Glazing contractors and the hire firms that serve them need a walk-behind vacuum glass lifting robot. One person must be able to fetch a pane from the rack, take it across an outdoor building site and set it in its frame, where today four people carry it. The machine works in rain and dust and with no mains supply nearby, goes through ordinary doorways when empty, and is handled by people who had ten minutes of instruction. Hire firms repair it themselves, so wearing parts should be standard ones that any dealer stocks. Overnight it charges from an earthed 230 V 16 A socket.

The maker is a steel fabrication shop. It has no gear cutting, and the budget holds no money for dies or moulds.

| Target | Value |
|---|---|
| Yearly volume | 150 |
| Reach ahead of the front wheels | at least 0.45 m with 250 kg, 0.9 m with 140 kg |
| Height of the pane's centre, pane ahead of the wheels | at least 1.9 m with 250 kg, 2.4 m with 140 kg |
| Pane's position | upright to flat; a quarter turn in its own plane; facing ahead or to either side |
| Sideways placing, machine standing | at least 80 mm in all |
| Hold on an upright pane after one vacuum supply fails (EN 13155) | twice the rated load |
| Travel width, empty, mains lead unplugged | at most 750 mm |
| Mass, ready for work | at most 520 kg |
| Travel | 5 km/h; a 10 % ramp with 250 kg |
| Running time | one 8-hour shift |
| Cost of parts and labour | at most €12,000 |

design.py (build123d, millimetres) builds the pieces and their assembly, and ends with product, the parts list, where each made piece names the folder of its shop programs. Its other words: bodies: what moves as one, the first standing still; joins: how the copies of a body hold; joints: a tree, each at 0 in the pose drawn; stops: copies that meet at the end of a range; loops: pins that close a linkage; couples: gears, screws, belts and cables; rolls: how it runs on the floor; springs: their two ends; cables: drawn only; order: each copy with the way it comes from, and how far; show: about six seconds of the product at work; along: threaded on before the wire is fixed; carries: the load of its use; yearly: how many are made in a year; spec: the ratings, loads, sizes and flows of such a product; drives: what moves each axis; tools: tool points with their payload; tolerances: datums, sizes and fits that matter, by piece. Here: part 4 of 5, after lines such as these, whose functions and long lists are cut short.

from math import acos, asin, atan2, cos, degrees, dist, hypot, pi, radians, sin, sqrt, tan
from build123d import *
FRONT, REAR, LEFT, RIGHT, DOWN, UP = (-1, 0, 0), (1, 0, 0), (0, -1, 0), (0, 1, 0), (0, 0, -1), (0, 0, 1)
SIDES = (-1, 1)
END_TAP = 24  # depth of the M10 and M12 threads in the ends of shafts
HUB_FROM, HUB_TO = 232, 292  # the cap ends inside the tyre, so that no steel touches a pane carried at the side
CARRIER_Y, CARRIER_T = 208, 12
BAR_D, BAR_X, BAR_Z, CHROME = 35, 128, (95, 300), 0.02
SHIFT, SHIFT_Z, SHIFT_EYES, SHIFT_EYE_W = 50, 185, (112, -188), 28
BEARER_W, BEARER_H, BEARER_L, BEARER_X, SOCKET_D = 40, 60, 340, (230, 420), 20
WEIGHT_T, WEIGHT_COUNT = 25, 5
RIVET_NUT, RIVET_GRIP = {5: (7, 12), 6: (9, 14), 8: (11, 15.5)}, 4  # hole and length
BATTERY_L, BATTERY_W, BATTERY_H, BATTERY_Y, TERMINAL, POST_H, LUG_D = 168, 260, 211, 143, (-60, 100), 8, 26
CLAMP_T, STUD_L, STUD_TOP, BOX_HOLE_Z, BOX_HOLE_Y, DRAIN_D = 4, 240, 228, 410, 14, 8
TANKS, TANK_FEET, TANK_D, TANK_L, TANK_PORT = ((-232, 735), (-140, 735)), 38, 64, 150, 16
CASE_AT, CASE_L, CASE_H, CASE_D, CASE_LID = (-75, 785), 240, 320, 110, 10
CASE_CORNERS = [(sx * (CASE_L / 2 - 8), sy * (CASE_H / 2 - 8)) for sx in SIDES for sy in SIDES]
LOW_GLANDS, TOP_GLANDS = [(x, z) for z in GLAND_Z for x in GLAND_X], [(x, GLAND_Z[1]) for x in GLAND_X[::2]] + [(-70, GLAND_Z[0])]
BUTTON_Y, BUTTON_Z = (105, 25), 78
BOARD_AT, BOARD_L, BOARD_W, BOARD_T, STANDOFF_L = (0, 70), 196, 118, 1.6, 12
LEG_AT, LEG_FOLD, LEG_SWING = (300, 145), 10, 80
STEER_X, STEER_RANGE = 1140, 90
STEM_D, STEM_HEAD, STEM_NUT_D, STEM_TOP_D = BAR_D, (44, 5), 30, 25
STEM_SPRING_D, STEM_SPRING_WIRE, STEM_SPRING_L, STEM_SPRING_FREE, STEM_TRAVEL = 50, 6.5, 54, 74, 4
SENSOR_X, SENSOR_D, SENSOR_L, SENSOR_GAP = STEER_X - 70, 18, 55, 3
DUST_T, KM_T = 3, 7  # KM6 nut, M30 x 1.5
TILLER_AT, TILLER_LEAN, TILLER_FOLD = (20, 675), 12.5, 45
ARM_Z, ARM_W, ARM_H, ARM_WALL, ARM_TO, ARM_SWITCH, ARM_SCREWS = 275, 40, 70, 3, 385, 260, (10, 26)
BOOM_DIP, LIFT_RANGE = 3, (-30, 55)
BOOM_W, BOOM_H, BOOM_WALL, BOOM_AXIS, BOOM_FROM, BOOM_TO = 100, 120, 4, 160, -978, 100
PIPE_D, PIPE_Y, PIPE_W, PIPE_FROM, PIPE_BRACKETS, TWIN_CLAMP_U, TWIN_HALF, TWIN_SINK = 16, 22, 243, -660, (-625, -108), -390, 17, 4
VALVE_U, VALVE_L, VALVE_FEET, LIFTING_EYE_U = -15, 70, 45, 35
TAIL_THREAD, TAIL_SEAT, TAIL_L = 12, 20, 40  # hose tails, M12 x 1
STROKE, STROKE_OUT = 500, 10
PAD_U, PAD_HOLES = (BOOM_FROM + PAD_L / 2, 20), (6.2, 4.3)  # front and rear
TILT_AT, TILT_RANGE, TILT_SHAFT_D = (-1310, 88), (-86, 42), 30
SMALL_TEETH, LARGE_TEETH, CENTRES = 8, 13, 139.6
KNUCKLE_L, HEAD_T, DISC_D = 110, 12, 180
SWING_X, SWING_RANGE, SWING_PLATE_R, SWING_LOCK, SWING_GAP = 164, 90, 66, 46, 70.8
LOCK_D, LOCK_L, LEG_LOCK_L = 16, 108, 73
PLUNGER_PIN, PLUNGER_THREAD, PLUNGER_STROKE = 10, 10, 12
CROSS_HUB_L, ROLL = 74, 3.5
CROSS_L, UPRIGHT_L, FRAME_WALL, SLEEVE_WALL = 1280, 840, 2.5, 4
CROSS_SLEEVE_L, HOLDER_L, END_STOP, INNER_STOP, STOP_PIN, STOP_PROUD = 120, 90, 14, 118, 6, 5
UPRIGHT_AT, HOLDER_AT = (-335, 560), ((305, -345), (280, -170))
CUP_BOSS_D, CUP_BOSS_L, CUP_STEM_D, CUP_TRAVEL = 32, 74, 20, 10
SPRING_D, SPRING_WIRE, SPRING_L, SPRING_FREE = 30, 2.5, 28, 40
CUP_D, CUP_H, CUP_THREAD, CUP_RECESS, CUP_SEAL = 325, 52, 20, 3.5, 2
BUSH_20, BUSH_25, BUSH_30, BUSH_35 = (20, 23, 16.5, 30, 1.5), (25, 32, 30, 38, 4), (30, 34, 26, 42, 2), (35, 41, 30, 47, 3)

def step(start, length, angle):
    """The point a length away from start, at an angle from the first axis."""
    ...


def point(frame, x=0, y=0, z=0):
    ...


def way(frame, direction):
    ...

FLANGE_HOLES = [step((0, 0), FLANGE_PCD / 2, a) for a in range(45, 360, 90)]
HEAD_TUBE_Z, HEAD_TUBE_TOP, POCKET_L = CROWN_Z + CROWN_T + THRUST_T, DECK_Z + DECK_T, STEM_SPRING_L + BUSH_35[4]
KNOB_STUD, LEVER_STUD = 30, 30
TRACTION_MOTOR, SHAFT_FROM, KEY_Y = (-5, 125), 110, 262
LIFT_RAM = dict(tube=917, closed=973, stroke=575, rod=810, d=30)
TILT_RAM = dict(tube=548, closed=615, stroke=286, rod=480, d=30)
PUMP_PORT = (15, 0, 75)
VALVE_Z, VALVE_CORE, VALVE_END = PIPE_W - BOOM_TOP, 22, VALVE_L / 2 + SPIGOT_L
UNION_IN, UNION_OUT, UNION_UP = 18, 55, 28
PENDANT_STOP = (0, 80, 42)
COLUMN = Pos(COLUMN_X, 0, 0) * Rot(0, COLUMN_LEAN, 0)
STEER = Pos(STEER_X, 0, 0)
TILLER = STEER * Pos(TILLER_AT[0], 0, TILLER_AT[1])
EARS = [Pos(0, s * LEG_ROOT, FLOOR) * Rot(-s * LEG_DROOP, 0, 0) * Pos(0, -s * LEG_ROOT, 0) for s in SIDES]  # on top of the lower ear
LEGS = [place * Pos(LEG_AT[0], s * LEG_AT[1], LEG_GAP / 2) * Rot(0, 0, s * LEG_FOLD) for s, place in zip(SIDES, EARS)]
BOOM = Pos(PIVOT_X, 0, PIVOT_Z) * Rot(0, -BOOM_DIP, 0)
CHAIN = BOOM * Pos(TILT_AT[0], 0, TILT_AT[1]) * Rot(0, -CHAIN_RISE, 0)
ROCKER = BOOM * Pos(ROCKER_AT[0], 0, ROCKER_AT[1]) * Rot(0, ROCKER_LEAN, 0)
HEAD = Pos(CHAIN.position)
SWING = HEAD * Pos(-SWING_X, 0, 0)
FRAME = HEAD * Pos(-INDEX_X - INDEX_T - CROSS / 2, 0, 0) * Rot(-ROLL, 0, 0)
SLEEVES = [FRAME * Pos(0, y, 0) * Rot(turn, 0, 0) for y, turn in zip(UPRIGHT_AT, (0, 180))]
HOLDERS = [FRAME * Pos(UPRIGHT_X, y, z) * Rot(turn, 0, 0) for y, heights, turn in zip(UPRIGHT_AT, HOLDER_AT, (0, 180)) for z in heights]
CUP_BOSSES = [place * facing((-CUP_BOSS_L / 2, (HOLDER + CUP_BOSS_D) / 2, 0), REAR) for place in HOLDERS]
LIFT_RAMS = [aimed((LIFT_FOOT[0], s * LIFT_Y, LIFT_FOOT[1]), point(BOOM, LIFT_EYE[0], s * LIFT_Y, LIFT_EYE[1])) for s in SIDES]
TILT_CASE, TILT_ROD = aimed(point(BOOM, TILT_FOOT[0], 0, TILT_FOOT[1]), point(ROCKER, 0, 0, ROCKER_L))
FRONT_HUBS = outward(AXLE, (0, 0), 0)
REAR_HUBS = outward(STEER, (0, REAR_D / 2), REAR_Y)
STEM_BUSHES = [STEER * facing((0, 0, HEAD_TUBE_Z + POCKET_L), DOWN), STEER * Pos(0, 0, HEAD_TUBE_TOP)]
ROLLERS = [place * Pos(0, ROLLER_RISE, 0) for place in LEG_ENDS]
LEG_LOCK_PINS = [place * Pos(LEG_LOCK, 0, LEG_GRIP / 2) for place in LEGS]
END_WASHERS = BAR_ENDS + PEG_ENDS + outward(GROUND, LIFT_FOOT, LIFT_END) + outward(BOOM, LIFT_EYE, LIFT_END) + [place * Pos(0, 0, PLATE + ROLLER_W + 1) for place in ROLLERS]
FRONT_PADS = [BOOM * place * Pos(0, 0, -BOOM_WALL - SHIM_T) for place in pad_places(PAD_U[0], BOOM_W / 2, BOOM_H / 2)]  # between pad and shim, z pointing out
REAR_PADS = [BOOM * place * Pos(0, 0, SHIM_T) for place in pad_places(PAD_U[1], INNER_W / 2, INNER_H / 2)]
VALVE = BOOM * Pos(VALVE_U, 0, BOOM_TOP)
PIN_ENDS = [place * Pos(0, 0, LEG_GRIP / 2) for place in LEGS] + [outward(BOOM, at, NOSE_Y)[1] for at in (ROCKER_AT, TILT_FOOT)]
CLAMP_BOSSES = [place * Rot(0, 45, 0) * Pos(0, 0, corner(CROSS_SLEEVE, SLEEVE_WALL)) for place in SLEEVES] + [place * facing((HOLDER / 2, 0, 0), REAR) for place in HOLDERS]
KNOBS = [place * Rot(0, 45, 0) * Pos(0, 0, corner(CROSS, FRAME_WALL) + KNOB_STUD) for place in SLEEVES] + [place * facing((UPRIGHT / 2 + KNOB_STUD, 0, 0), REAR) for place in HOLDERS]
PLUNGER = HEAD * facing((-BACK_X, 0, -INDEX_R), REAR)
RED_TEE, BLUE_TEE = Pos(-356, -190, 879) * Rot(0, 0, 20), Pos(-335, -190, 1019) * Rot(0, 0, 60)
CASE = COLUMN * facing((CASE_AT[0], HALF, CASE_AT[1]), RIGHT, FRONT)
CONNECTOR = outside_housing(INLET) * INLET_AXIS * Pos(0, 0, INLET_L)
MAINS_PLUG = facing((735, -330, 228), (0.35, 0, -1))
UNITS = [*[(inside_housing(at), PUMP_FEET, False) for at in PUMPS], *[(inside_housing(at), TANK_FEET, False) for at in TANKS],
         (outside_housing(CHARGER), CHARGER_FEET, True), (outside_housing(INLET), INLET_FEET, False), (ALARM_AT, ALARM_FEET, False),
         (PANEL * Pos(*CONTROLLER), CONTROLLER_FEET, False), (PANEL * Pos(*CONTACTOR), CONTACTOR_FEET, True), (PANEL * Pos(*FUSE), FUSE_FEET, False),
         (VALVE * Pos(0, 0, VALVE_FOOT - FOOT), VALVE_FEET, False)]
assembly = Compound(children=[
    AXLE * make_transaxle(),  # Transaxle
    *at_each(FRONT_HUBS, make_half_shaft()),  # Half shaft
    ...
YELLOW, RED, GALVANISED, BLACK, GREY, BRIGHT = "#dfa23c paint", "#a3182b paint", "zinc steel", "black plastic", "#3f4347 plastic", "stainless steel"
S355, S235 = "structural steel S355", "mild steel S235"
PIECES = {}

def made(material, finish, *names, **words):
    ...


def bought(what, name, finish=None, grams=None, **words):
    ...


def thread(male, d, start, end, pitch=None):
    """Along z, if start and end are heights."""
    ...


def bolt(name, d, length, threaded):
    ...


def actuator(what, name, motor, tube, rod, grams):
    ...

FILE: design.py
made(S355, YELLOW, "Column", "Pivot boss", "Gusset", "Rail", "Lift shaft", "Bulkhead", "Guide cheek", "Shift post", "Bearer", "Belly plate", "Stabiliser ear", "Stabiliser web", "Stabiliser stop", "Steering stop",
     "Rear plate", "Deck", "Head tube", "Weight peg", "Carrier plate", "Shift lug", "Stabiliser arm", "Stabiliser sleeve", "Stabiliser end", "Roller stub", "Outer boom", "Cheek packer", "Boom cheek",
     "Cheek boss", "Lift pad", "Lift stub", "Pipe bracket", "Lifting eye", "Clamp plate", "Inner boom", "Nose plate", "Nose boss", "Tilt boss", "Tension lug", "Tiller stop", "Tiller")
made(S235, YELLOW, "Column cap", "Rail cap", "Boom cap", "Inner boom cap", "Housing floor", "Pump housing", "Housing roof", "Cover post", "Housing cover", "Hood skin", "Hood side", "Battery tray",
     "Battery box front", "Battery box back", "Battery lid", "Vacuum pipe", "Tiller block", "Tiller lug", "Tiller eye", "Switch arm", "Switch arm end", "Switch arm tongue", "Twin clamp plate", "Instrument plate")
made(S235, RED, "Counterweight")
made(S235, GALVANISED, "End washer", "Hub cap", "Battery frame", "Battery clamp", "Mounting panel", "Dust cap", "Wheel spacer", "End spacer")
made(S355, GALVANISED, "Toe guard", "Fork crown", "Steering stop pin", "Fork leg", "Steering stem", "Pivot pin", "Pin flag", "Tension collar", "Rocker hub", "Rocker sprocket", "Rocker plate", "Rocker boss", "Knuckle hub", "Knuckle sprocket", "Knuckle arm",
     "Knuckle flange", "Swing plate", "Swing stop", "Swing block", "Thrust plate", "Crossbar", "Crossbar hub", "Index disc", "Crossbar sleeve", "Upright", "Holder sleeve", "Clamp boss", "Cup boss")
made("alloy steel 42CrMo4", GALVANISED, "Tilt shaft", "Tilt pin", "Stabiliser pin", "Swing pin", "Spindle", "Rear axle")
made("hardened shaft steel", "chrome", "Guide bar")
made("stainless steel 303", BRIGHT, "Cup stem")
made("stainless steel 304", BRIGHT, "Cup spring", "Pad shim")
made("spring steel", "black paint", "Stem spring")
made("acetal (POM)", BLACK, "Front wear pad", "Rear wear pad")
made("phenolic laminate", "#4a3524 plastic", "Friction washer")
made("FR4", "green", "Driver board")

for name, what in {"Flange screw, thread lock": "ISO4017 M8x25", "Hub screw, thread lock": "ISO10642 M10x35", "End screw, thread lock": "ISO7380 M10x25", "Shift screw, thread lock": "ISO4017 M12x45",
                   "Guard screw": "ISO4017 M8x25", "Hood screw": "ISO7380 M6x12", "Lid screw, thread lock": "ISO7380 M5x16", "Battery stud": f"ROD M8x{STUD_L}", "Stud nut": "ISO4032 M8",
                   "Battery clamp nut": "ISO7040 M8", "Pivot nut": "ISO7040 M16", "Wheel bearing inner": "BEARING 6205", "Wheel bearing outer": "BEARING 6205", "Stem bolt nut": "ISO7040 M10",
                   "Flag screw, thread lock": "ISO7380 M8x16", "Front pad screw, thread lock": "ISO7380 M6x8", "Rear pad screw, thread lock": "ISO10642 M4x10", "Lift washer": "ISO7089 M24",
                   "Tube clamp screw": "ISO4762 M6x60", "Eye washer": "ISO7089 M12", "Eye nut": "ISO7040 M12", "Twin clamp screw": "ISO4762 M6x35", "Switch arm screw": "ISO7380 M5x10", "Union nut": "ISO4035 M16x1.5", "Clip screw": "ISO7380 M4x6",
                   "Collar screw, thread lock": "ISO4017 M12x30", "Tension screw": "ISO4017 M12x45", "Tension nut": "ISO4035 M12", "Swing washer": "ISO7089 M24", "Head nut": "ISO7040 M24",
                   "Cup washer": "ISO7089 M16", "Cup nut": "ISO7040 M16", "Cover screw": "ISO7380 M5x10", "Unit screw": "ISO4762 M4x8", "Instrument screw": "ISO4762 M4x12", "Earth screw": "ISO7380 M4x6",
                   "Control lid screw": "ISO4762 M5x20", "Panel screw": "ISO4762 M6x25", "Standoff": f"STANDOFF M4x{STANDOFF_L}", "Board screw": "ISO4762 M4x8"}.items():
    bought(what, name, GALVANISED if "screw" in name else None)
for name, sizes in {"Stem bolt": (10, 65, 26), "Tiller bolt": (12, 90, 30), "Telescope bolt": (12, 150, 36), "Nose bolt": (12, 120, 30)}.items():
    bolt(name, *sizes)
for name, d in {"Lid rivet nut": 5, "Panel rivet nut": 6, "Guard rivet nut": 8}.items():
    bought(f"blind rivet nut M{d}, knurled, {'flat head' if d == 5 else 'flush'}", name, GALVANISED, material="steel DC01", set=True, threads=[thread(False, d, -RIVET_GRIP, -RIVET_NUT[d][1])])
for name, size in {"Spring pin": "8 x 60", "Crossbar stop pin": "6 x 70", "Upright stop pin": "6 x 60"}.items():
    bought(f"spring pin ISO 8752, {size}", name, "blackened steel", material="spring steel")
for name, bush in {"Small bush": BUSH_20, "Pivot bush": BUSH_25, "Hub bush": BUSH_30, "Guide bush": BUSH_35}.items():
    bought("flanged plain bearing, self-lubricating bronze, {} x {} x {}".format(*bush), name, "bronze", material="phosphor bronze")

TRANSAXLE = "transaxle 24 V 800 W, 96 N m at the axle, differential gearbox 40:1, brushed motor 2800 rpm with suppressor, spring brake 8 N m"
bought(TRANSAXLE, "Transaxle", "aluminium", 15900, material="aluminium A380", threads=[thread(False, 8, (x, s * CARRIER_Y, z), (x, s * (CARRIER_Y - 14), z)) for s in SIDES for x, z in FLANGE_HOLES])
bought(TRANSAXLE, "Half shaft", "steel", 780, material="alloy steel 42CrMo4", threads=[thread(False, 10, HUB_TO - 1, HUB_TO - 1 - END_TAP)])
bought("solid rubber wheel 400 x 75 on a steel rim, bore 25 with keyway", "Front rim", RED, 3600, material=S235)
bought(PIECES["Front rim"]["bought"], "Front tyre", "black rubber", 5400, material="rubber NR")
bought("solid rubber wheel 250 x 60 on a steel rim, seats for 6205", "Rear rim", GALVANISED, 1400, material=S235)
bought(PIECES["Rear rim"]["bought"], "Rear tyre", "black rubber", 1800, material="rubber NR")
bought("nylon wheel 110 x 42, plain bore 25", "Stabiliser roller", "#d8d4c8 plastic", 350, material="PA6")
bought("parallel key DIN 6885 A 8 x 7 x 50", "Wheel key", "steel", material="steel C45")
bought("thrust washer, self-lubricating bronze, 36 x 62 x 4", "Thrust washer", "bronze", material="phosphor bronze")
bought("self-locking slotted nut KM6, M30 x 1.5", "Stem nut", "steel", material="steel C45", threads=[thread(False, STEM_NUT_D, 0, KM_T, 1.5)])
bought("friction washer 12.5 x 30 x 2", "Tiller friction washer", "#4a3524 plastic", material="phenolic laminate")
bought("heavy washer DIN 7349, 17 x 40 x 6", "Pivot washer", GALVANISED, material=S235)
bought("plain washer ISO 7089, 30", "Spindle washer", GALVANISED, material=S235)
bought("disc spring DIN 2093 A 50, 50 x 25.4 x 3", "Disc spring", "blackened steel", material="spring steel")
bought("clevis pin 16 x 71 with head and groove", "Clevis pin", GALVANISED, material="alloy steel 42CrMo4")
bought("circlip DIN 471, 16 x 1", "Clevis clip", "blackened steel", material="spring steel", flexible=True)
bought("ball lock pin 16 x 100, precipitation hardened", "Lock pin", BRIGHT, material="stainless steel 17-4PH")
bought("detent pin 16 x 65 with flat knob, precipitation hardened", "Stabiliser lock pin", BRIGHT, material="stainless steel 17-4PH")
bought("index plunger M16 x 1.5, hardened pin 10, with rest position", "Index plunger", BRIGHT, material="stainless steel 303", threads=[thread(True, 16, 0, -PLUNGER_THREAD, 1.5)])
bought(PIECES["Index plunger"]["bought"], "Index plunger pin", BLACK, 50, material="hardened shaft steel")
bought("star knob 63 with steel stud M10 x 30", "Star knob", BLACK, 75, threads=[thread(True, 10, 0, -KNOB_STUD)])
bought("clamping lever with steel stud M10 x 30", "Clamp lever", GREY, 140, threads=[thread(True, 10, 0, -LEVER_STUD)])
bought("ribbed tube plug 60 x 60", "Crossbar plug", "#55595b plastic", material="LDPE")
bought("ribbed tube plug 50 x 50", "Upright plug", "#55595b plastic", material="LDPE")
bought("roller chain ISO 606 24B-1, 18 links, riveted endless, 160 kN", "Tilt chain", "blackened steel", 4850, material="alloy steel 42CrMo4")
bought("pipe clamp DIN 3015, 40", "Tube clamp", "#1d6b55 plastic", material="PP")
bought("twin pipe clamp DIN 3015, 16", "Twin clamp", "#2f9a72 plastic", material="PP")
bought("cable tie 4.8 x 200", "Cable tie", BLACK, material="PA6", flexible=True)
bought("rubber-lined cable clip 15", "Cable clip", BLACK, 12)
actuator("linear actuator 24 V 10 kN 10 A, stroke 575, brushed motor with suppressor, self-locking lead screw, limit switches, Hall encoder", "Lift", "#26282a plastic", "aluminium", BRIGHT, (3300, 1900, 50, 1900))
actuator("linear actuator 24 V 6.8 kN 10 A, stroke 500, brushed motor with suppressor, self-locking lead screw, limit switches, Hall encoder", "Telescope", "#5d6163 plastic", "black paint", BRIGHT, (2200, 900, 30, 1200))
actuator("linear actuator 24 V 15 kN 13 A, stroke 286, brushed motor with suppressor, self-locking lead screw, limit switches, Hall encoder", "Tilt", GREY, "aluminium", BRIGHT, (3800, 1000, 50, 1200))
actuator("linear actuator 24 V 3 kN 4 A, stroke 100, brushed motor with suppressor, self-locking lead screw, limit switches, Hall encoder", "Shift", BLACK, "aluminium", BRIGHT, (1100, 200, 20, 300))

bought("vacuum suction cup 325 on an aluminium plate, M16", "Suction cup", "#7d8590 rubber", 1200, material="rubber EPDM")
bought(PIECES["Suction cup"]["bought"], "Suction cup plate", "aluminium", 1400, material="aluminium 6061-T6", threads=[thread(False, 16, CUP_H - CUP_RECESS, CUP_H - CUP_THREAD - CUP_SEAL)])
bought("ORING 9x2.5", "Cup seal", "black rubber", material="rubber NBR")
bought("diaphragm vacuum pump 24 V 40 W, 28 l/min, with suppressor", "Vacuum pump", GREY, 1300, threads=[thread(False, 10, PUMP_PORT, (PUMP_PORT[0] + 10, *PUMP_PORT[1:]), 1)])
bought("vacuum reserve tank 0.4 l", "Vacuum tank", "aluminium", 350, material="aluminium 6061-T6",
       threads=[thread(False, 10, (s * TANK_PORT, TANK_L / 2, TANK_D / 2 + 2), (s * TANK_PORT, TANK_L / 2 - 10, TANK_D / 2 + 2), 1) for s in SIDES])
SPIGOT = [thread(True, 10, 0, -8, 1)]
bought("check valve M10 x 1", "Check valve", "brass", 45, threads=SPIGOT)
bought("vacuum filter with water trap, M10 x 1", "Vacuum filter", BLACK, 40, threads=SPIGOT)
bought("vacuum switch 24 V 5 A, on at -70 and off at -75 kPa", "Vacuum switch", "brass", 70, threads=SPIGOT)
bought("vacuum switch 24 V 1 A, two contacts that open at -60 kPa", "Low vacuum switch", "brass", 70, threads=SPIGOT)
bought("vacuum gauge 50, rear port M10 x 1 with tee", "Vacuum gauge", BRIGHT, 110, threads=SPIGOT)
bought("twin vacuum hand valve with latched lever, bore 8, sense ports and signal contacts 24 V, vents the cups when shut", "Vacuum valve", GREY, 520, material="aluminium 6061-T6",
       threads=[thread(False, 18, *[(x - VALVE_L / 2, s * PIPE_Y, VALVE_Z) for x in (0, 10)], 1.5) for s in SIDES]
       + [thread(True, 12, *[(VALVE_END - x, s * PIPE_Y, VALVE_Z) for x in (TAIL_THREAD + 2, 0)], 1) for s in SIDES])
bought(PIECES["Vacuum valve"]["bought"], "Vacuum valve lever", GREY, 230, material="aluminium 6061-T6")
bought("stud coupling ISO 8434-1 with cutting ring for tube 16, M18 x 1.5 with sealing ring", "Pipe fitting", GALVANISED, 100, material="free-cutting steel 11SMnPb30", threads=[thread(True, 18, 0, -10, 1.5)])
bought("hose tail M12 x 1 with sealing ring and ferrule for hose 12 x 8", "Hose tail", "nickel", 25, material="brass CW617N", threads=[thread(False, 12, 0, TAIL_THREAD, 1)])
bought("quick coupling with cutting ring for tube 16 and ferrule for hose 9 x 6", "Hose coupling", "#5b554d paint", 110, material="brass CW617N")
bought("bulkhead elbow M16 x 1.5, outlet M12 x 1", "Hose union", "nickel", 100, material="brass CW617N",
       threads=[thread(True, 16, 0, -UNION_IN, 1.5), thread(True, 12, *[(UNION_UP - x, 0, UNION_OUT) for x in (TAIL_THREAD + 2, 0)], 1)])
bought("hose tee with ferrules for hoses 12 x 8 and 9 x 6", "Hose tee", "nickel", 70, material="brass CW617N")

bought("sealed lead-acid battery 12 V 80 Ah, posts M6", "Battery", "#2b2d30 plastic", 23500,
       threads=[thread(False, 6, *[(TERMINAL[0], s * TERMINAL[1], BATTERY_H + POST_H - down) for down in (0, 10)]) for s in SIDES])
bought("cable lug 16 mm2 with screw M6 and insulating cap", "Battery terminal", BLACK, 25, material="copper", threads=[thread(True, 6, 0, -8)])
bought("terminal fuse 125 A 58 V with screw M6 and insulating cap", "Battery fuse", "#c01f36 plastic", 45, material="copper", threads=[thread(True, 6, 0, -8)])
bought("ring terminal M4 with toothed washer", "Earth tag", "nickel", material="copper")
bought("battery charger 230 V to 24 V 8 A with mains fuse, IP44", "Charger", "#77797b plastic", 1300)
bought(PIECES["Charger"]["bought"], "Charger front", "#24477f plastic", 100)
bought("wall inlet IEC 60309, 230 V 16 A", "Mains inlet", "#1683cf plastic", 200)
bought("connector IEC 60309, 230 V 16 A", "Mains connector", "#9aa0a6 plastic", 150)
bought("earthed mains plug 230 V 16 A", "Mains plug", "#14805f plastic", 60)
bought("alarm lamp with buzzer 24 V 2 W, with back-up cell and power failure warning", "Vacuum alarm", "#dcdcd8 plastic", 80)
bought(PIECES["Vacuum alarm"]["bought"], "Vacuum alarm lens", "#c01f36 plastic", 10)
bought("battery meter 24 V", "Battery meter", BLACK, 80, threads=[thread(True, 16, 0, -8, 1.5)])
bought("inductive proximity switch M18 x 1, 24 V 0.2 A, 5 mm, IP67", "Overload switch", "nickel", 60, material="brass CW617N", threads=[thread(True, SENSOR_D, 0.5, SENSOR_L - 10.5, 1)])
bought("lock nut M18 x 1", "Overload switch nut", "nickel", material="brass CW617N", threads=[thread(False, SENSOR_D, 0, 4, 1)])
bought("steel enclosure 320 x 240 x 120, IP54", "Control box", "#d5d3bf paint", 2900, material="steel DC01",
       threads=[thread(False, 5, (*at, CASE_D), (*at, CASE_D - 14)) for at in CASE_CORNERS]
       + [thread(False, 20, (x, s * CASE_H / 2, z), (x, s * (CASE_H / 2 - 5), z), 1.5) for s, places in ((-1, LOW_GLANDS), (1, TOP_GLANDS)) for x, z in places]
       + [thread(False, 22, (-CASE_L / 2, y, BUTTON_Z), (5 - CASE_L / 2, y, BUTTON_Z), 1.5) for y in BUTTON_Y])
bought("steel enclosure lid 320 x 240", "Control box lid", "#d5d3bf paint", 1000, material="steel DC01")
bought("traction controller 24 V 110 A with brake output", "Traction controller", BLACK, 550)
bought("main contactor 24 V 125 A with coil diode and auxiliary fuse 40 A", "Main contactor", BLACK, 400)
bought("fuse block with fuses 100 A, 15 A, two of 5 A and two of 3 A, and negative bus", "Fuse block", BLACK, 120)
bought("cable gland M20 x 1.5", "Cable gland", BLACK, 14, material="PA6", threads=[thread(True, 20, 0, -8, 1.5)])
bought("rubber grommet for hole 20, bore 16", "Grommet", "black rubber", material="rubber EPDM")
bought("rubber sleeve grommet for hole 20, bore 16, 18 long", "Duct sleeve", "black rubber", material="rubber EPDM")
PANEL_THREAD = [thread(True, 22, 0, -8, 1.5)]
bought("emergency stop button 22, latching, 24 V 6 A", "Emergency stop button", "#c01f36 plastic", 70, threads=PANEL_THREAD)
bought("belly button switch 22, 24 V 6 A", "Belly button", "#a81c33 plastic", 35, threads=[thread(True, 22, 0, -15, 1.5)])
bought(PIECES["Belly button"]["bought"], "Belly button block", BLACK, 35, threads=[thread(False, 22, 0, -11, 1.5)])
bought("belly button switch for a tube's end, in a ribbed rubber plug for bore 21, 24 V 2 A", "Grip belly button", BLACK, 50, material="rubber EPDM")
bought("battery isolator switch 24 V 100 A", "Isolator switch", "#c01f36 plastic", 110, threads=PANEL_THREAD)
bought("toggle switch 24 V 6 A, M12 x 1, with boot", "Speed switch", BLACK, 20, threads=[thread(True, 12, -ARM_WALL, 6, 1)])
bought(PIECES["Speed switch"]["bought"], "Speed switch boot", BLACK, 5, threads=[thread(False, 12, 0, 7, 1)])
bought("pendant with eight buttons, creep switch, start and latching stop button, 24 V 3 A, magnet back", "Pendant", "#e0b020 plastic", 450, threads=[thread(False, 22, PENDANT_STOP, (*PENDANT_STOP[:2], PENDANT_STOP[2] - 8), 1.5)])
bought(PIECES["Pendant"]["bought"], "Pendant stop button", "#c01f36 plastic", 30, threads=PANEL_THREAD)
bought("clamp-on throttle with potentiometer 5 k and reverse switch 24 V", "Throttle pod", BLACK, 220)
bought("handle grip for tube 27, open end", "Tiller grip", "black rubber", 70, material="rubber EPDM")


# Order of assembly: each step also gives its copies their body and their joins

BODIES, JOINS = {"axle": []}, []


def copies(piece, *numbers):
    return [f"{piece}-{n}" for n in numbers]


def put(body, names, to, travel=150, onto=(), by="weld", **words):
    names, onto = [[n] if isinstance(n, str) else list(n) for n in (names, onto)]
    for name, owner in zip(names, body if isinstance(body, list) else [body] * len(names)):
        BODIES.setdefault(owner, []).append(name)
        JOINS.extend([name, other, by] for other in onto)
    return {"put": names, **({"from": to, "travel": travel} if to else {}), **words}


def pair(body, piece, onto=(), to=RIGHT, travel=150, by="weld", first=1):
    """The left copy and the right one, mirrored; # in a name stands for 1 and 2."""
    onto = [onto] if isinstance(onto, str) else onto
    return [put(body.replace("#", hand), f"{piece}-{first + k}", (to[0], s * to[1], to[2]), travel, [name.replace("#", str(k + 1)) for name in onto], by) for k, (s, hand) in enumerate(zip(SIDES, HANDS))]


def group(name, steps, to=None, travel=300, **words):
    return [{"group": name, "steps": steps}, {"put": ["@" + name], **({"from": to, "travel": travel} if to else {}), **words}]


def out_of(place):
    return way(place, UP)


def end_cap(body, number):
    to = out_of(END_WASHERS[number - 1])
    return [put(body, f"End washer-{number}", to, 20), put(body, f"End screw, thread lock-{number}", to, 40)]


def unit_screws(body, number):
    return put(body, copies("Unit screw", 2 * number - 1, 2 * number), out_of(UNITS[number - 1][0]), 110)


def eye_bolt(body, name, number):
    return [*pair(body, "Eye washer", travel=20, first=2 * number - 1), put(body, name, LEFT, 160), put(body, f"Eye nut-{number}", RIGHT, 30)]


def ram(name, number, case, rod, to, travel):
    return put([case, case, case, rod], [f"{name} {part}-{number}" for part in ("motor", "tube", "wiper", "rod")], to, travel)


HANDS = ("left", "right")
CUP_NAMES = ("upper left", "lower left", "upper right", "lower right")
COLUMN_UP, COLUMN_FRONT, COLUMN_REAR = [way(COLUMN, to) for to in (UP, FRONT, REAR)]
BOOM_UP, BOOM_DOWN, BOOM_FRONT, BOOM_REAR = [way(BOOM, to) for to in (UP, DOWN, FRONT, REAR)]

# All welds are MAG; each weldment is coated before its bushes and rivet nuts go in
chassis = [
    put("chassis", "Column-1", None), put("chassis", "Column cap-1", UP, 30, "Column-1"), put("chassis", "Pivot boss-1", LEFT, 120, "Column-1"),
    *pair("chassis", "Gusset", "Column-1", FRONT), *pair("chassis", "Rail", ["Column-1", "Gusset-#"]), *pair("chassis", "Rail cap", "Rail-#", REAR, 30),
    put("chassis", "Lift shaft-1", LEFT, 260, copies("Rail", 1, 2)), put("chassis", "Bulkhead-1", FRONT, 30, copies("Rail", 1, 2)),
    put("chassis", copies("Guide cheek", 1, 2, 3, 4), FRONT, 150, "Bulkhead-1"), put("chassis", "Shift post-1", FRONT, 40, "Bulkhead-1"),
    *pair("chassis", "Stabiliser ear", "Rail-#"), put("chassis", "Belly plate-1", DOWN, 30, copies("Rail", 1, 2)), *pair("chassis", "Stabiliser ear", "Belly plate-1", first=3),
    *[put("chassis", copies("Stabiliser stop", 2 * n - 1, 2 * n), out_of(EARS[n - 1]), 80, copies("Stabiliser ear", n, n + 2)) for n in (1, 2)],
    put("chassis", copies("Bearer", 1, 2), UP, 80, copies("Rail", 1, 2)),
    *[put("chassis", f"Stabiliser web-{2 * k + n}", to, 130, [f"Rail-{k + 1}", f"Stabiliser ear-{k + 1}", f"Bearer-{n}"]) for k, to in enumerate((LEFT, RIGHT)) for n in (1, 2)],
    put("chassis", "Steering stop-1", REAR, 50, "Column-1"),
    *[s for k, to in enumerate((LEFT, RIGHT)) for s in group(f"{HANDS[k]} rear plate", [put("chassis", f"Rear plate-{k + 1}", None, onto=["Column-1", "Steering stop-1"]),
                                                                                       put("chassis", copies("Weight peg", k + 1, k + 3), to, 20, f"Rear plate-{k + 1}")], to, 150)],
    put("chassis", "Deck-1", REAR, 250, ["Column-1", *copies("Rear plate", 1, 2)]), put("chassis", "Head tube-1", DOWN, 320, ["Deck-1", "Steering stop-1"]),
    put("chassis", "Housing floor-1", LEFT, 150, ["Column-1", *copies("Gusset", 1, 2)]), put("chassis", "Pump housing-1", LEFT, 150, ["Column-1", "Housing floor-1"]),
    put("chassis", copies("Cover post", 1, 2, 3, 4), RIGHT, 110, "Pump housing-1"), put("chassis", "Housing roof-1", COLUMN_FRONT, 220, ["Column-1", "Pump housing-1"]),
    *[put("chassis", f"Guide bush-{n}", (LEFT, RIGHT)[1 - n % 2], 40, f"Guide cheek-{n}", "press") for n in (1, 2, 3, 4)],
    put("chassis", "Guide bush-5", DOWN, 90, "Head tube-1", "press"), put("chassis", "Guide bush-6", UP, 40, "Head tube-1", "press"),
    *pair("chassis", "Pivot bush", "Pivot boss-1", travel=40, by="press"),
    put("chassis", copies("Guard rivet nut", 1, 2), COLUMN_REAR, 20, "Column-1", "crimp"), put("chassis", copies("Panel rivet nut", 1, 2, 3, 4), RIGHT, 20, "Column-1", "crimp")]

axle = [
    ram("Shift", 1, "chassis", "axle", FRONT, 150), put("chassis", "Shift screw, thread lock-1", FRONT, 60), put("axle", copies("Guide bar", 1, 2), LEFT, 460),
    *group("drive axle", [put("axle", "Carrier plate-1", None), put("axle", "Shift lug-1", RIGHT, 40, "Carrier plate-1"),
                          put(["axle", "left wheel", "right wheel"], ["Transaxle-1", *copies("Half shaft", 1, 2)], RIGHT, 120), put("axle", copies("Flange screw, thread lock", 1, 2, 3, 4), LEFT, 40)], LEFT, 560),
    put("axle", "Shift screw, thread lock-2", FRONT, 48), put("axle", "Carrier plate-2", RIGHT, 120), put("axle", copies("Flange screw, thread lock", 5, 6, 7, 8), RIGHT, 40),
    *[s for n in (1, 2, 3, 4) for s in end_cap("axle", n)],
    *group("hood", [put("chassis", "Hood skin-1", None), *pair("chassis", "Hood side", "Hood skin-1", travel=30)], UP, 400),
    put("chassis", copies("Hood screw", 1, 2), LEFT, 30), put("chassis", copies("Hood screw", 3, 4), RIGHT, 30),
    *[s for k, hand in enumerate(HANDS) for s in (put(f"{hand} wheel", f"Wheel key-{k + 1}", way(FRONT_HUBS[k], RIGHT), 20), put(f"{hand} wheel", [f"Front rim-{k + 1}", f"Front tyre-{k + 1}"], out_of(FRONT_HUBS[k]), 100))],
    *pair("# wheel", "Hub cap", travel=30), *pair("# wheel", "Hub screw, thread lock", travel=50)]


def rear_wheel(k):
    body, to = f"{HANDS[k]} rear wheel", out_of(REAR_HUBS[k])
    bearing = lambda n, sign: put(["fork", body], [f"Wheel bearing inner-{n}", f"Wheel bearing outer-{n}"], tuple(sign * v for v in to), 40)
    JOINS.extend([f"Wheel bearing outer-{2 * k + n}", f"Rear rim-{k + 1}", "press"] for n in (1, 2))
    return group(body, [put(body, [f"Rear rim-{k + 1}", f"Rear tyre-{k + 1}"], None), bearing(2 * k + 1, -1), put("fork", f"Wheel spacer-{k + 1}", to, 70), bearing(2 * k + 2, 1)], DOWN, 280)


steering = [
    put("chassis", "Toe guard-1", COLUMN_REAR, 30), put("chassis", copies("Guard screw", 1, 2), COLUMN_REAR, 30),
    put("chassis", "Grommet-7", COLUMN_REAR, 10, "Column-1", "press"),
    *group("overload switch", [put("chassis", "Overload switch-1", None), put("chassis", "Overload switch nut-1", UP, 40)], path=[(0, 0, 60), (0, -120, 0)]),
    *group("fork", [put("fork", "Fork crown-1", None), put("fork", "Steering stem-1", DOWN, 390, "Fork crown-1"), *pair("fork", "Fork leg", "Fork crown-1", DOWN, 30),
                    put("fork", "Steering stop pin-1", UP, 40, "Fork crown-1"), *rear_wheel(0), *rear_wheel(1),
                    *pair("fork", "End spacer", to=DOWN), *pair("fork", "Wheel spacer", to=DOWN, first=3), put("fork", "Rear axle-1", LEFT, 280),
                    *pair("fork", "Hub cap", travel=30, first=3), *pair("fork", "Hub screw, thread lock", travel=50, first=3),
                    put("fork", "Thrust washer-1", UP, 370), put("fork", "Stem spring-1", UP, 370)], DOWN, 420),
    put("fork", "Dust cap-1", UP, 70), put("fork", "Stem nut-1", UP, 70),
    *group("tiller head", [put("fork", "Tiller block-1", None), *pair("fork", "Tiller lug", "Tiller block-1", travel=30), put("fork", copies("Tiller stop", 1, 2), LEFT, 80, copies("Tiller lug", 1, 2))], UP, 60),
    put("fork", "Stem bolt-1", FRONT, 70), put("fork", "Stem bolt nut-1", REAR, 30),
    *group("tiller", [put("tiller", "Tiller-1", None), put("tiller", "Tiller eye-1", DOWN, 30, "Tiller-1"), put("tiller", "Switch arm-1", REAR, 40, "Tiller-1"),
                      put("tiller", "Throttle pod-1", REAR, 220, "Tiller-1", "clamp"), put("tiller", "Tiller grip-1", REAR, 120, "Tiller-1", "press"), put("tiller", "Grip belly button-1", REAR, 45, "Tiller-1", "press"),
                      put("tiller", "Grommet-5", DOWN, 10, "Switch arm-1", "press"), put("tiller", "Speed switch-1", None, path=[(0, 0, -30), (160, 0, 0)]), put("tiller", "Speed switch boot-1", UP, 30),
                      *group("arm end", [put("tiller", "Switch arm end-1", None), put("tiller", "Switch arm tongue-1", FRONT, 20, "Switch arm end-1"), put("tiller", "Belly button-1", REAR, 20), put("tiller", "Belly button block-1", FRONT, 50)], REAR, 60),
                      put("tiller", copies("Switch arm screw", 1, 2), DOWN, 20), put("tiller", copies("Cable tie", 1, 2), None, onto="Tiller-1", by="tie", in_place="tied")], (0.5, 0, 0.85), 120),
    *pair("fork", "Tiller friction washer", to=(0.7, 0, 0.7), travel=100), *eye_bolt("fork", "Tiller bolt-1", 3)]


def pin_nut(body, number):
    to = out_of(PIN_ENDS[number - 1])
    return [put(body, f"Pivot washer-{number}", to, 35), put(body, f"Pivot nut-{number}", to, 35)]


def stabiliser(k):
    body, n = f"{HANDS[k]} stabiliser", k + 1
    along, up, down = [way(LEGS[k], to) for to in (REAR, UP, DOWN)]
    return [*group(body, [put(body, f"Stabiliser arm-{n}", None), put(body, f"Stabiliser sleeve-{n}", up, 50, f"Stabiliser arm-{n}"), put(body, f"Stabiliser end-{n}", along, 20, f"Stabiliser arm-{n}"),
                          put(body, f"Roller stub-{n}", along, 20, f"Stabiliser end-{n}"), put(body, f"Small bush-{2 * n - 1}", down, 30, f"Stabiliser sleeve-{n}", "press"),
                          put(body, f"Small bush-{2 * n}", up, 30, f"Stabiliser sleeve-{n}", "press"), put(f"{HANDS[k]} roller", f"Stabiliser roller-{n}", along, 60), *end_cap(body, 12 + n)], along, 220),
            put("chassis", f"Stabiliser pin-{n}", down, 100), *pin_nut("chassis", n), put(f"{body} pin", f"Stabiliser lock pin-{n}", up, LEG_LOCK_L + 5)]


weights = [*[s for k in range(WEIGHT_COUNT) for s in pair("chassis", "Counterweight", first=2 * k + 1)], *[s for n in (5, 6, 7, 8) for s in end_cap("chassis", n)]]

outer_boom = [
    put("boom", "Outer boom-1", None), put("boom", "Boom cap-1", BOOM_REAR, 20, "Outer boom-1"), *pair("boom", "Cheek packer", "Outer boom-1", travel=30),
    *[s for k in (0, 1) for s in group(f"{HANDS[k]} cheek", [put("boom", f"Boom cheek-{k + 1}", None), put("boom", f"Cheek boss-{k + 1}", (0, -SIDES[k], 0), 30, f"Boom cheek-{k + 1}")], (0, SIDES[k], 0), 70)],
    *pair("boom", "Lift pad", "Outer boom-1", travel=30), *pair("boom", "Lift stub", "Lift pad-#", travel=30), *pair("boom", "Lifting eye", "Outer boom-1", travel=30),
    put("boom", [*copies("Pipe bracket", 1, 2), "Twin clamp plate-1"], BOOM_UP, 30, "Outer boom-1"), put("boom", "Clamp plate-1", BOOM_DOWN, 30, "Outer boom-1")]
pipes = [  # the pipes lie loose in their brackets, and are clamped once their cutting rings are tight
    *group("valve", [put(["boom", "valve lever"], ["Vacuum valve-1", "Vacuum valve lever-1"], None), put("boom", copies("Pipe fitting", 1, 2), BOOM_FRONT, 15)], BOOM_UP, 80), unit_screws("boom", 11),
    put("boom", "Twin clamp-1", BOOM_UP, 30), *[put("boom", f"Vacuum pipe-{n}", BOOM_FRONT, 620, f"Pipe fitting-{n}", "crimp") for n in (1, 2)],
    put("boom", "Twin clamp-2", BOOM_UP, 30, copies("Vacuum pipe", 1, 2), "clamp"), put("boom", "Twin clamp screw-1", BOOM_UP, 45)]
inner_boom = [
    put("inner boom", "Inner boom-1", None), put("inner boom", "Inner boom cap-1", BOOM_FRONT, 20, "Inner boom-1"),
    *[s for k in (0, 1) for s in group(f"{HANDS[k]} nose", [put("inner boom", f"Nose plate-{k + 1}", None), put("inner boom", [f"Nose boss-{k + 1}", f"Tilt boss-{k + 1}"], (0, -SIDES[k], 0), 30, f"Nose plate-{k + 1}"),
                                                           put("inner boom", f"Tension lug-{k + 1}", (0, SIDES[k], 0), 30, f"Nose plate-{k + 1}")], (0, SIDES[k], 0), 60)],
    *[put("inner boom", names, out_of(place), 20) for k, place in enumerate(REAR_PADS) for names in (f"Pad shim-{k + 5}", f"Rear wear pad-{k + 1}", copies("Rear pad screw, thread lock", *range(4 * k + 1, 4 * k + 5)))]]
DRAWN_OUT = {name: way(BOOM, (-120, 0, 0)) for name in BODIES["inner boom"]}  # while the front pads go in


def front_pad(k):
    to = out_of(FRONT_PADS[k])
    return [*group(f"front pad {k + 1}", [put("boom", f"Front wear pad-{k + 1}", None), put("boom", f"Pad shim-{k + 1}", to, 20)], path=[way(BOOM, (-90, 0, 0)), tuple(Vector(to) * 15)], aside=DRAWN_OUT),
            put("boom", copies("Front pad screw, thread lock", *range(4 * k + 1, 4 * k + 5)), to, 20)]


JOINS += [[f"{a}-{n}", b.replace("#", str(n)), "weld"] for a, b in (("Boom cheek", "Cheek packer-#"), ("Nose plate", "Inner boom-1")) for n in (1, 2)]
JOINS += [[f"Tube clamp-{n}", "Telescope tube-1", "clamp"] for n in (1, 2)]
booms = [
    *group("booms", [*group("outer boom", outer_boom), *pipes, *group("inner boom", inner_boom, BOOM_FRONT, 1100), *[s for k in range(4) for s in front_pad(k)],
                     put("boom", "Tube clamp-1", BOOM_DOWN, 60), ram("Telescope", 1, "boom", "inner boom", BOOM_DOWN, 250), put("boom", "Tube clamp-2", BOOM_DOWN, 40), put("boom", copies("Tube clamp screw", 1, 2), BOOM_DOWN, 80),
                     *eye_bolt("boom", "Telescope bolt-1", 1), *eye_bolt("inner boom", "Nose bolt-1", 2)], UP, 300),
    *group("flag pin", [put("boom", "Pivot pin-1", None), put("boom", "Pin flag-1", LEFT, 20, "Pivot pin-1")], LEFT, 150), put("boom", "Flag screw, thread lock-1", LEFT, 30),
    *pair("chassis", "Lift washer", travel=50), *[ram("Lift", k + 1, f"{hand} lift case", f"{hand} lift rod", (0, SIDES[k], 0), 80) for k, hand in enumerate(HANDS)],
    *[s for n in (9, 10) for s in end_cap("chassis", n)], *[s for n in (11, 12) for s in end_cap("boom", n)]]

head = [
    *group("knuckle", [put("knuckle", "Knuckle hub-1", None), put("knuckle", "Knuckle sprocket-1", LEFT, 60, "Knuckle hub-1"), *pair("knuckle", "Knuckle arm", "Knuckle hub-1", travel=40),
                       put("knuckle", "Knuckle flange-1", FRONT, 30, copies("Knuckle arm", 1, 2)), put("knuckle", copies("Swing stop", 1, 2), FRONT, 30, "Knuckle flange-1"),
                       put("knuckle", copies("Swing plate", 1, 2), FRONT, 40, "Knuckle flange-1"), *pair("knuckle", "Hub bush", "Knuckle hub-1", travel=40, by="press")], FRONT, 200),
    put("inner boom", "Tilt shaft-1", LEFT, 120), *pair("inner boom", "Tension collar", travel=30), *pair("inner boom", "Collar screw, thread lock", travel=40),
    put("inner boom", copies("Tension nut", 1, 2), way(CHAIN, REAR), 20),
    *[put("inner boom", f"Tension screw-{k + 1}", None, path=[way(CHAIN, (32, 0, 0)), way(CHAIN, (32, s * 60, 0))]) for k, s in enumerate(SIDES)],
    *group("rocker", [put("rocker", "Rocker hub-1", None), put("rocker", "Rocker sprocket-1", LEFT, 60, "Rocker hub-1"),
                      *[s for k, to in enumerate((LEFT, RIGHT)) for s in (put("rocker", f"Rocker plate-{k + 1}", to, 40, "Rocker hub-1"), put("rocker", f"Rocker boss-{k + 1}", to, 40, f"Rocker plate-{k + 1}"))],
                      *pair("rocker", "Small bush", "Rocker hub-1", travel=30, by="press", first=5)], UP, 250),
    put("inner boom", "Tilt pin-1", LEFT, 130), *pin_nut("inner boom", 3),
    put("inner boom", "Tilt chain-1", None, in_place="wound"),  # laid round the sprockets, riveted shut, then tensioned
    ram("Tilt", 1, "tilt case", "tilt rod", UP, 150), put("inner boom", "Tilt pin-2", LEFT, 130), *pin_nut("inner boom", 4), put("rocker", "Clevis pin-1", LEFT, 90), put("rocker", "Clevis clip-1", RIGHT, 20, "Clevis pin-1", "snap"),
    *group("swing block", [put("swing block", "Swing block-1", None), put("swing block", "Thrust plate-1", FRONT, 30, "Swing block-1"), put("swing block", "Spindle-1", FRONT, 70, "Swing block-1", "press"),
                           put("swing block", "Spring pin-1", UP, 70, "Swing block-1", "press"), put("swing block", "Pivot bush-3", DOWN, 40, "Swing block-1", "press"), put("swing block", "Pivot bush-4", UP, 40, "Swing block-1", "press"),
                           put(["swing block", "plunger pin"], ["Index plunger-1", "Index plunger pin-1"], REAR, 40)], FRONT, 140),
    put("knuckle", "Swing pin-1", DOWN, 150), put("knuckle", "Swing washer-1", UP, 50), put("knuckle", "Head nut-1", UP, 50), put("swing pin", "Lock pin-1", UP, LOCK_L + 5),
    put("swing block", "Friction washer-1", FRONT, 130),
    *group("crossbar", [put("crossbar", "Crossbar-1", None), put("crossbar", "Crossbar hub-1", FRONT, 80, "Crossbar-1"), put("crossbar", "Index disc-1", REAR, 30, "Crossbar-1"),
                        put("crossbar", "Hub bush-3", REAR, 40, "Crossbar hub-1", "press"), put("crossbar", "Hub bush-4", FRONT, 40, "Crossbar hub-1", "press")], FRONT, 130),
    put("swing block", "Spindle washer-1", FRONT, 50), put("swing block", "Disc spring-1", FRONT, 50), put("swing block", "Head nut-2", FRONT, 50)]


def cup_holder(k):
    body, cup, n = f"{CUP_NAMES[k]} holder", f"{CUP_NAMES[k]} cup", k + 1
    end = way(FRAME, (UP, DOWN)[k % 2])
    inner, outer = [put(f"{HANDS[k // 2]} upright", f"Upright stop pin-{2 * k + j}", REAR, 60, f"Upright-{k // 2 + 1}", "press") for j in (1, 2)]
    return [inner,
            *group(body, [put(body, f"Holder sleeve-{n}", None), put(body, f"Cup boss-{n}", way(HOLDERS[k], RIGHT), 30, f"Holder sleeve-{n}"), put(body, f"Clamp boss-{n + 2}", REAR, 20, f"Holder sleeve-{n}"),
                          *group(cup, [put(cup, [f"Suction cup plate-{n}", f"Suction cup-{n}"], None), put(cup, f"Cup seal-{n}", REAR, 30), put(cup, f"Cup stem-{n}", REAR, 30), put(body, f"Cup spring-{n}", REAR, 160)], FRONT, 140),
                          put(cup, f"Cup washer-{n}", REAR, 60), put(cup, f"Cup nut-{n}", REAR, 60), put(cup, f"Hose tail-{n}", REAR, 20)], end, 480),
            put(body, ("Star knob-3", "Clamp lever-1", "Star knob-4", "Star knob-5")[k], REAR, 30), outer]


def upright(k):
    body, n, to = f"{HANDS[k]} upright", k + 1, way(FRAME, (0, SIDES[k], 0))
    return [*group(body, [put(body, f"Upright-{n}", None), put(body, f"Crossbar sleeve-{n}", REAR, 30, f"Upright-{n}"), put(body, f"Clamp boss-{n}", out_of(CLAMP_BOSSES[k]), 20, f"Crossbar sleeve-{n}"),
                          *[put(body, f"Upright plug-{2 * k + j + 1}", way(SLEEVES[k], (0, 0, s)), 20, f"Upright-{n}", "press") for j, s in enumerate(SIDES)]], to, 420),
            put(body, f"Star knob-{n}", out_of(KNOBS[k]), 30), put("crossbar", f"Crossbar stop pin-{n}", FRONT, 70, "Crossbar-1", "press"), put("crossbar", f"Crossbar plug-{n}", to, 20, "Crossbar-1", "press"), *cup_holder(2 * k), *cup_holder(2 * k + 1)]


vacuum = [
    put("chassis", copies("Grommet", 3, 4), COLUMN_FRONT, 10, "Column-1", "press"), put("chassis", "Grommet-6", RIGHT, 10, "Column-1", "press"), put("chassis", copies("Low vacuum switch", 1, 2), RIGHT, 15),
    *group("instruments", [put("chassis", "Instrument plate-1", None), put("chassis", copies("Hose union", 1, 2), COLUMN_REAR, 25), put("chassis", copies("Union nut", 1, 2), COLUMN_FRONT, 15),
                           put("chassis", copies("Hose tail", 7, 8), COLUMN_UP, 20), put("chassis", copies("Vacuum gauge", 1, 2), COLUMN_REAR, 15), put("chassis", "Battery meter-1", COLUMN_REAR, 15)], path=[way(COLUMN, (14, 0, 0)), (0, -200, 0)]),
    put("chassis", copies("Instrument screw", 1, 2, 3, 4), COLUMN_REAR, 20),
    *[s for n in (1, 2) for s in (*group(f"pump {n}", [put("chassis", f"Vacuum pump-{n}", None), put("chassis", f"Check valve-{n}", COLUMN_REAR, 20)], RIGHT, 120), unit_screws("chassis", n))],
    *[s for n in (1, 2) for s in (*group(f"tank {n}", [put("chassis", f"Vacuum tank-{n}", None), put("chassis", [f"Vacuum filter-{n}", f"Vacuum switch-{n}"], COLUMN_UP, 20)], RIGHT, 120), unit_screws("chassis", n + 2))],
    put("boom", copies("Hose tail", 5, 6), BOOM_REAR, 20), put("boom", copies("Hose coupling", 1, 2), BOOM_FRONT, 30), put(["red tee", "blue tee"], copies("Hose tee", 1, 2), LEFT, 50)]
JOINS += [[f"Hose coupling-{n}", f"Vacuum pipe-{n}", "crimp"] for n in (1, 2)]  # a cutting ring under a union nut

electrics = [
    put("chassis", ["Charger-1", "Charger front-1"], LEFT, 100), unit_screws("chassis", 5), put("chassis", "Mains inlet-1", LEFT, 100), unit_screws("chassis", 6),
    put("chassis", "Mains connector-1", out_of(CONNECTOR), 40, "Mains inlet-1", "press"),  # plugged in by hand, and held by its contacts and flap
    put("mains plug", "Mains plug-1", LEFT, 50),
    put("chassis", ["Vacuum alarm-1", "Vacuum alarm lens-1"], COLUMN_UP, 40), unit_screws("chassis", 7), put("chassis", "Earth tag-1", LEFT, 20), put("chassis", "Earth screw-1", LEFT, 20),
    put("chassis", "Control box-1", RIGHT, 150),
    *group("panel", [put("chassis", "Mounting panel-1", None), put("chassis", copies("Standoff", *range(1, 7)), LEFT, 20, "Mounting panel-1", "press"),
                     put("chassis", "Driver board-1", RIGHT, 20), put("chassis", copies("Board screw", *range(1, 7)), RIGHT, 20),
                     *[s for n, name in enumerate(("Traction controller-1", "Main contactor-1", "Fuse block-1"), 8) for s in (put("chassis", name, RIGHT, 60), unit_screws("chassis", n))]], RIGHT, 130),
    put("chassis", copies("Panel screw", 1, 2, 3, 4), RIGHT, 120), put("chassis", copies("Duct sleeve", 1, 2), RIGHT, 120, "Mounting panel-1", "press"),
    put("chassis", copies("Cable gland", *range(1, 11)), way(COLUMN, DOWN), 15), put("chassis", copies("Cable gland", *range(11, 15)), COLUMN_UP, 15),
    put("chassis", ["Emergency stop button-1", "Isolator switch-1"], COLUMN_REAR, 40), put("chassis", "Control box lid-1", RIGHT, 30), put("chassis", copies("Control lid screw", 1, 2, 3, 4), RIGHT, 30),
    put("chassis", "Housing cover-1", COLUMN_FRONT, 200), put("chassis", copies("Cover screw", 1, 2, 3, 4), RIGHT, 20),
    put("chassis", ["Pendant-1", "Pendant stop button-1"], RIGHT, 30),
    put(["boom"] * 3 + ["inner boom"] * 2, copies("Cable clip", *range(1, 6)), LEFT, 30), put(["boom"] * 3 + ["inner boom"] * 2, copies("Clip screw", *range(1, 6)), LEFT, 20)]
JOINS += [["Pendant-1", "Control box lid-1", "magnet"]]

batteries = [
    *group("battery box", [put("chassis", "Battery tray-1", None), put("chassis", "Battery box front-1", FRONT, 20, "Battery tray-1"), put("chassis", "Battery box back-1", REAR, 20, "Battery tray-1")], UP, 280),
    put("chassis", "Battery frame-1", UP, 260), put("chassis", copies("Grommet", 1, 2), REAR, 10, "Battery box back-1", "press"), put("chassis", copies("Battery stud", 1, 2, 3, 4), UP, 320),
    put("chassis", copies("Lid rivet nut", 1, 2), FRONT, 15, "Battery box front-1", "crimp"), put("chassis", copies("Lid rivet nut", 3, 4), REAR, 15, "Battery box back-1", "crimp"),
    *[put("chassis", copies("Stud nut", 5 + 2 * k, 6 + 2 * k), None, path=[(0, 0, -BEARER_H), (0, s * 200, -BEARER_H)]) for k, s in enumerate(SIDES)],
    put("chassis", copies("Stud nut", 1, 2, 3, 4), UP, 250), put("chassis", copies("Battery", 1, 2), UP, 250),
    put("chassis", copies("Battery clamp", 1, 2), UP, 40), put("chassis", copies("Battery clamp nut", 1, 2, 3, 4), UP, 30),
    put("chassis", [*copies("Battery terminal", 1, 2, 3), "Battery fuse-1"], UP, 30), put("chassis", "Battery lid-1", UP, 40),
    put("chassis", copies("Lid screw, thread lock", 1, 2), FRONT, 20), put("chassis", copies("Lid screw, thread lock", 3, 4), REAR, 20)]

ORDER = [*group("chassis", chassis), *axle, *steering, *stabiliser(0), *stabiliser(1), *weights, *booms, *head, *upright(0), *upright(1), *vacuum, *electrics, *batteries]


# Joints

def joint(name, kind, on, moves, place, axis, span=None, **words):
    return {"name": name, "type": kind, "on": on, "moves": moves, "at": tuple(place.position), "axis": axis, **({"range": span} if span else {}), **words}


def stroke(ram, case, rod):
    """What is left of an actuator's stroke, in and out."""
    out = (rod.position - case.position).length - ram["closed"]
    return [-out, ram["stroke"] - out]


FRAME_RIGHT = way(FRAME, RIGHT)

SLEEVE_IN, SLEEVE_OUT = DISC_D / 2 + CROSS_SLEEVE_L / 2, CROSS_L / 2 - END_STOP - STOP_PIN / 2 - CROSS_SLEEVE_L / 2
HOLDER_IN, HOLDER_OUT = INNER_STOP + STOP_PIN / 2 + HOLDER_L / 2, UPRIGHT_L / 2 - END_STOP - STOP_PIN / 2 - HOLDER_L / 2
TILT_RATIO, TILT_OVERRUN = SMALL_TEETH / LARGE_TEETH, 1.045  # the head is free a little past the rocker's limits
CLAMP_SCREWS = ("Star knob-3", "Clamp lever-1", "Star knob-4", "Star knob-5")

JOINTS = [
    *[joint(f"{hand} wheel", "hinge", "axle", f"{hand} wheel", place * Pos(0, 0, KEY_Y), LEFT) for hand, place in zip(HANDS, FRONT_HUBS)],
    joint("side shift", "slide", "axle", "chassis", Pos(BAR_X, 0, BAR_Z[1]), RIGHT, [-SHIFT, SHIFT]),
    joint("steering", "turn-slide", "chassis", "fork", STEM_BUSHES[0], UP, {"turn": [-STEER_RANGE, STEER_RANGE], "slide": [-STEM_TRAVEL, 0]}, holds_by="load"),  # turned by hand; it slides as the rear gets light
    *[joint(f"{hand} rear wheel", "hinge", "fork", f"{hand} rear wheel", place, LEFT) for hand, place in zip(HANDS, REAR_HUBS)],
    joint("tiller", "hinge", "fork", "tiller", TILLER, RIGHT, [0, TILLER_FOLD], holds_by=["Tiller friction washer-1", "Tiller eye-1"]),
    joint("lift", "hinge", "chassis", "boom", BOOM, RIGHT, [limit + BOOM_DIP for limit in LIFT_RANGE]),
    joint("telescope", "slide", "boom", "inner boom", BOOM * Pos(PAD_U[0], 0, BOOM_AXIS), BOOM_FRONT, [-STROKE_OUT, STROKE - STROKE_OUT]),
    joint("tilt rocker", "hinge", "inner boom", "rocker", ROCKER, RIGHT, [limit * TILT_RATIO for limit in TILT_RANGE]),
    joint("tilt", "hinge", "inner boom", "knuckle", HEAD, RIGHT, [limit * TILT_OVERRUN for limit in TILT_RANGE]),
    joint("tilt case", "hinge", "inner boom", "tilt case", TILT_CASE, RIGHT),
    joint("tilt rod", "slide", "tilt case", "tilt rod", TILT_CASE, out_of(TILT_CASE), stroke(TILT_RAM, TILT_CASE, TILT_ROD)),
    joint("swing lock", "slide", "knuckle", "swing pin", SWING * Pos(-SWING_LOCK, 0, 0), UP, [0, LOCK_L + 5], loose=True),  # its balls hold it in until its button is pressed
    joint("swing", "hinge", "knuckle", "swing block", SWING, UP, [-SWING_RANGE, SWING_RANGE], holds_by=["Lock pin-1", "Swing block-1"]),  # pinned every 45 deg
    joint("rotation", "hinge", "swing block", "crossbar", FRAME, REAR, holds_by=["Friction washer-1", "Index disc-1"]),  # no stop, but the coiled hoses allow only half a turn each way
    joint("rotation lock", "slide", "swing block", "plunger pin", PLUNGER, FRONT, [0, PLUNGER_STROKE], after={"rotation": ROLL}, holds_by=["Index plunger pin-1", "Index plunger-1"]),
    *[joint(name, "ball", "crossbar", name, place, UP, slack=True) for name, place in (("blue tee", BLUE_TEE), ("red tee", RED_TEE))],  # each hangs in its three hoses
    joint("mains plug", "ball", "chassis", "mains plug", MAINS_PLUG, UP, slack=True),  # it hangs on its lead
    joint("vacuum valve", "hinge", "boom", "valve lever", VALVE * Pos(0, 0, VALVE_Z), LEFT, [0, 90], holds_by=["Vacuum valve lever-1", "Vacuum valve-1"])]
STOPS = [{"joint": "side shift", "at": s * SHIFT, "between": ["Shift rod-1", "Shift tube-1"]} for s in SIDES]
STOPS += [{"joint": "steering.turn", "at": s * STEER_RANGE, "between": ["Steering stop pin-1", "Steering stop-1"]} for s in SIDES]
STOPS += [{"joint": "steering.slide", "at": 0, "between": ["Thrust washer-1", "Head tube-1"]}, {"joint": "steering.slide", "at": -STEM_TRAVEL, "between": ["Dust cap-1", "Guide bush-6"]}]
STOPS += [{"joint": "swing", "at": s * SWING_RANGE, "between": ["Swing block-1", f"Swing stop-{n}"]} for s, n in ((1, 1), (-1, 2))]
STOPS += [{"joint": "tiller", "at": at, "between": ["Tiller-1", f"Tiller stop-{n}"]} for n, at in ((1, 0), (2, TILLER_FOLD))]
STOPS += [{"joint": "telescope", "at": at, "between": ["Telescope rod-1", "Telescope tube-1"]} for at in (-STROKE_OUT, STROKE - STROKE_OUT)]
LOOPS = [{"between": ["tilt rod", "rocker"], "at": tuple(TILT_ROD.position), "axis": RIGHT}]
SPRINGS = [{"copy": "Stem spring-1", "from": ["chassis", point(STEER, z=HEAD_TUBE_Z + STEM_SPRING_L)], "to": ["fork", point(STEER, z=HEAD_TUBE_Z)]}]
for k, (hand, s) in enumerate(zip(HANDS, SIDES)):
    case, rod = LIFT_RAMS[k]
    away = abs(UPRIGHT_AT[k])
    JOINTS += [joint(f"{hand} lift case", "hinge", "chassis", f"{hand} lift case", case, RIGHT),
               joint(f"{hand} lift rod", "slide", f"{hand} lift case", f"{hand} lift rod", case, out_of(case), stroke(LIFT_RAM, case, rod)),
               joint(f"{hand} stabiliser lock", "slide", "chassis", f"{hand} stabiliser pin", LEG_LOCK_PINS[k], out_of(LEGS[k]), [0, LEG_LOCK_L + 5], loose=True),
               joint(f"{hand} stabiliser", "hinge", "chassis", f"{hand} stabiliser", LEGS[k], way(LEGS[k], (0, 0, s)), [0, LEG_SWING], holds_by=[f"Stabiliser lock pin-{k + 1}", f"Stabiliser arm-{k + 1}"]),
               joint(f"{hand} roller", "hinge", f"{hand} stabiliser", f"{hand} roller", ROLLERS[k], out_of(ROLLERS[k])),
               joint(f"{hand} upright", "slide", "crossbar", f"{hand} upright", SLEEVES[k], tuple(s * v for v in FRAME_RIGHT), [SLEEVE_IN - away, SLEEVE_OUT - away], holds_by=[f"Star knob-{k + 1}", "Crossbar-1"])]
    LOOPS += [{"between": [f"{hand} lift rod", "boom"], "at": tuple(rod.position), "axis": RIGHT}]
    STOPS += [{"joint": f"{hand} stabiliser", "at": at, "between": [f"Stabiliser arm-{k + 1}", f"Stabiliser stop-{2 * k + n}"]} for n, at in ((1, 0), (2, LEG_SWING))]
for k, name in enumerate(CUP_NAMES):
    height = HOLDER_AT[k // 2][k % 2]
    JOINTS += [joint(f"{name} holder", "slide", f"{HANDS[k // 2]} upright", f"{name} holder", HOLDERS[k], way(FRAME, (UP, DOWN)[k % 2]), [HOLDER_IN - abs(height), HOLDER_OUT - abs(height)],
                     holds_by=[CLAMP_SCREWS[k], f"Upright-{k // 2 + 1}"]),
               joint(f"{name} cup", "slide", f"{name} holder", f"{name} cup", CUP_BOSSES[k], REAR, [0, CUP_TRAVEL])]
    SPRINGS += [{"copy": f"Cup spring-{k + 1}", "from": [f"{name} holder", point(CUP_BOSSES[k])], "to": [f"{name} cup", point(CUP_BOSSES[k], z=-SPRING_L)]}]


# Cables and hoses

def waypoints(*legs):
    """Legs of (body, frame, points ...) as a list of (body, point)."""
    return [(body, Vector(point(frame, *at))) for body, frame, *points in legs for at in points]


def cable(d, finish, stations):
    return {"d": d, "finish": finish, "through": [[body, [round(v, 1) for v in at], [round(v, 3) for v in to.normalized()]] for body, at, to in stations]}


def laid(d, finish, *legs):
    """Straight runs from corner to corner, each corner bent to four diameters or as wide as its legs allow."""
    bodies, at = zip(*waypoints(*legs))
    runs = [b - a for a, b in zip(at, at[1:])]
    wanted = [0] + [4 * d * tan(radians(a.get_angle(b)) / 2) for a, b in zip(runs, runs[1:])] + [0]
    room = [(run.length - 1) / max(a + b, 1) for run, a, b in zip(runs, wanted, wanted[1:])]
    stations = [(bodies[0], at[0], runs[0])]
    for k in range(1, len(at) - 1):
        back = wanted[k] * min(1, room[k - 1], room[k])
        stations += [(bodies[k], at[k] + run.normalized() * s * back, run) for s, run in zip(SIDES, runs[k - 1:])][back < 1:]
    return cable(d, finish, stations + [(bodies[-1], at[-1], runs[-1])])


def hung(d, finish, *legs):
    """A smooth curve through the points; the first and the last one only aim its ends."""
    bodies, at = zip(*waypoints(*legs))
    aims = [(b - a).normalized() / (b - a).length ** 0.5 for a, b in zip(at, at[1:])]
    ways = [aims[0]] + [a + b for a, b in zip(aims[1:-2], aims[2:-1])] + [aims[-1]]
    return cable(d, finish, zip(bodies[1:-1], at[1:-1], ways))


def coil(radius, turns, start, first, sag, last):
    """A helix in eighths of a turn about a sagging axis, from a start angle."""
    first, sag, last, points = Vector(first), Vector(sag), Vector(last), []
    for k in range(round(8 * turns) + 1):
        t = k / 8 / turns
        a, b = first + (sag - first) * t, sag + (last - sag) * t
        along = (b - a).normalized()
        across = along.cross(Vector(RIGHT)).normalized()
        x, y = step((0, 0), radius, start + 45 * k)
        points.append(tuple(a + (b - a) * t + across * x + along.cross(across) * y))
    return points


def on(frame, *points):
    return ("chassis", frame, *points)


def through_gland(number, y, outside):
    """From a point outside the control box, straight in through a gland."""
    x, z = (LOW_GLANDS + TOP_GLANDS)[number - 1]
    return on(CASE, (x, outside, z), (x, y, z))
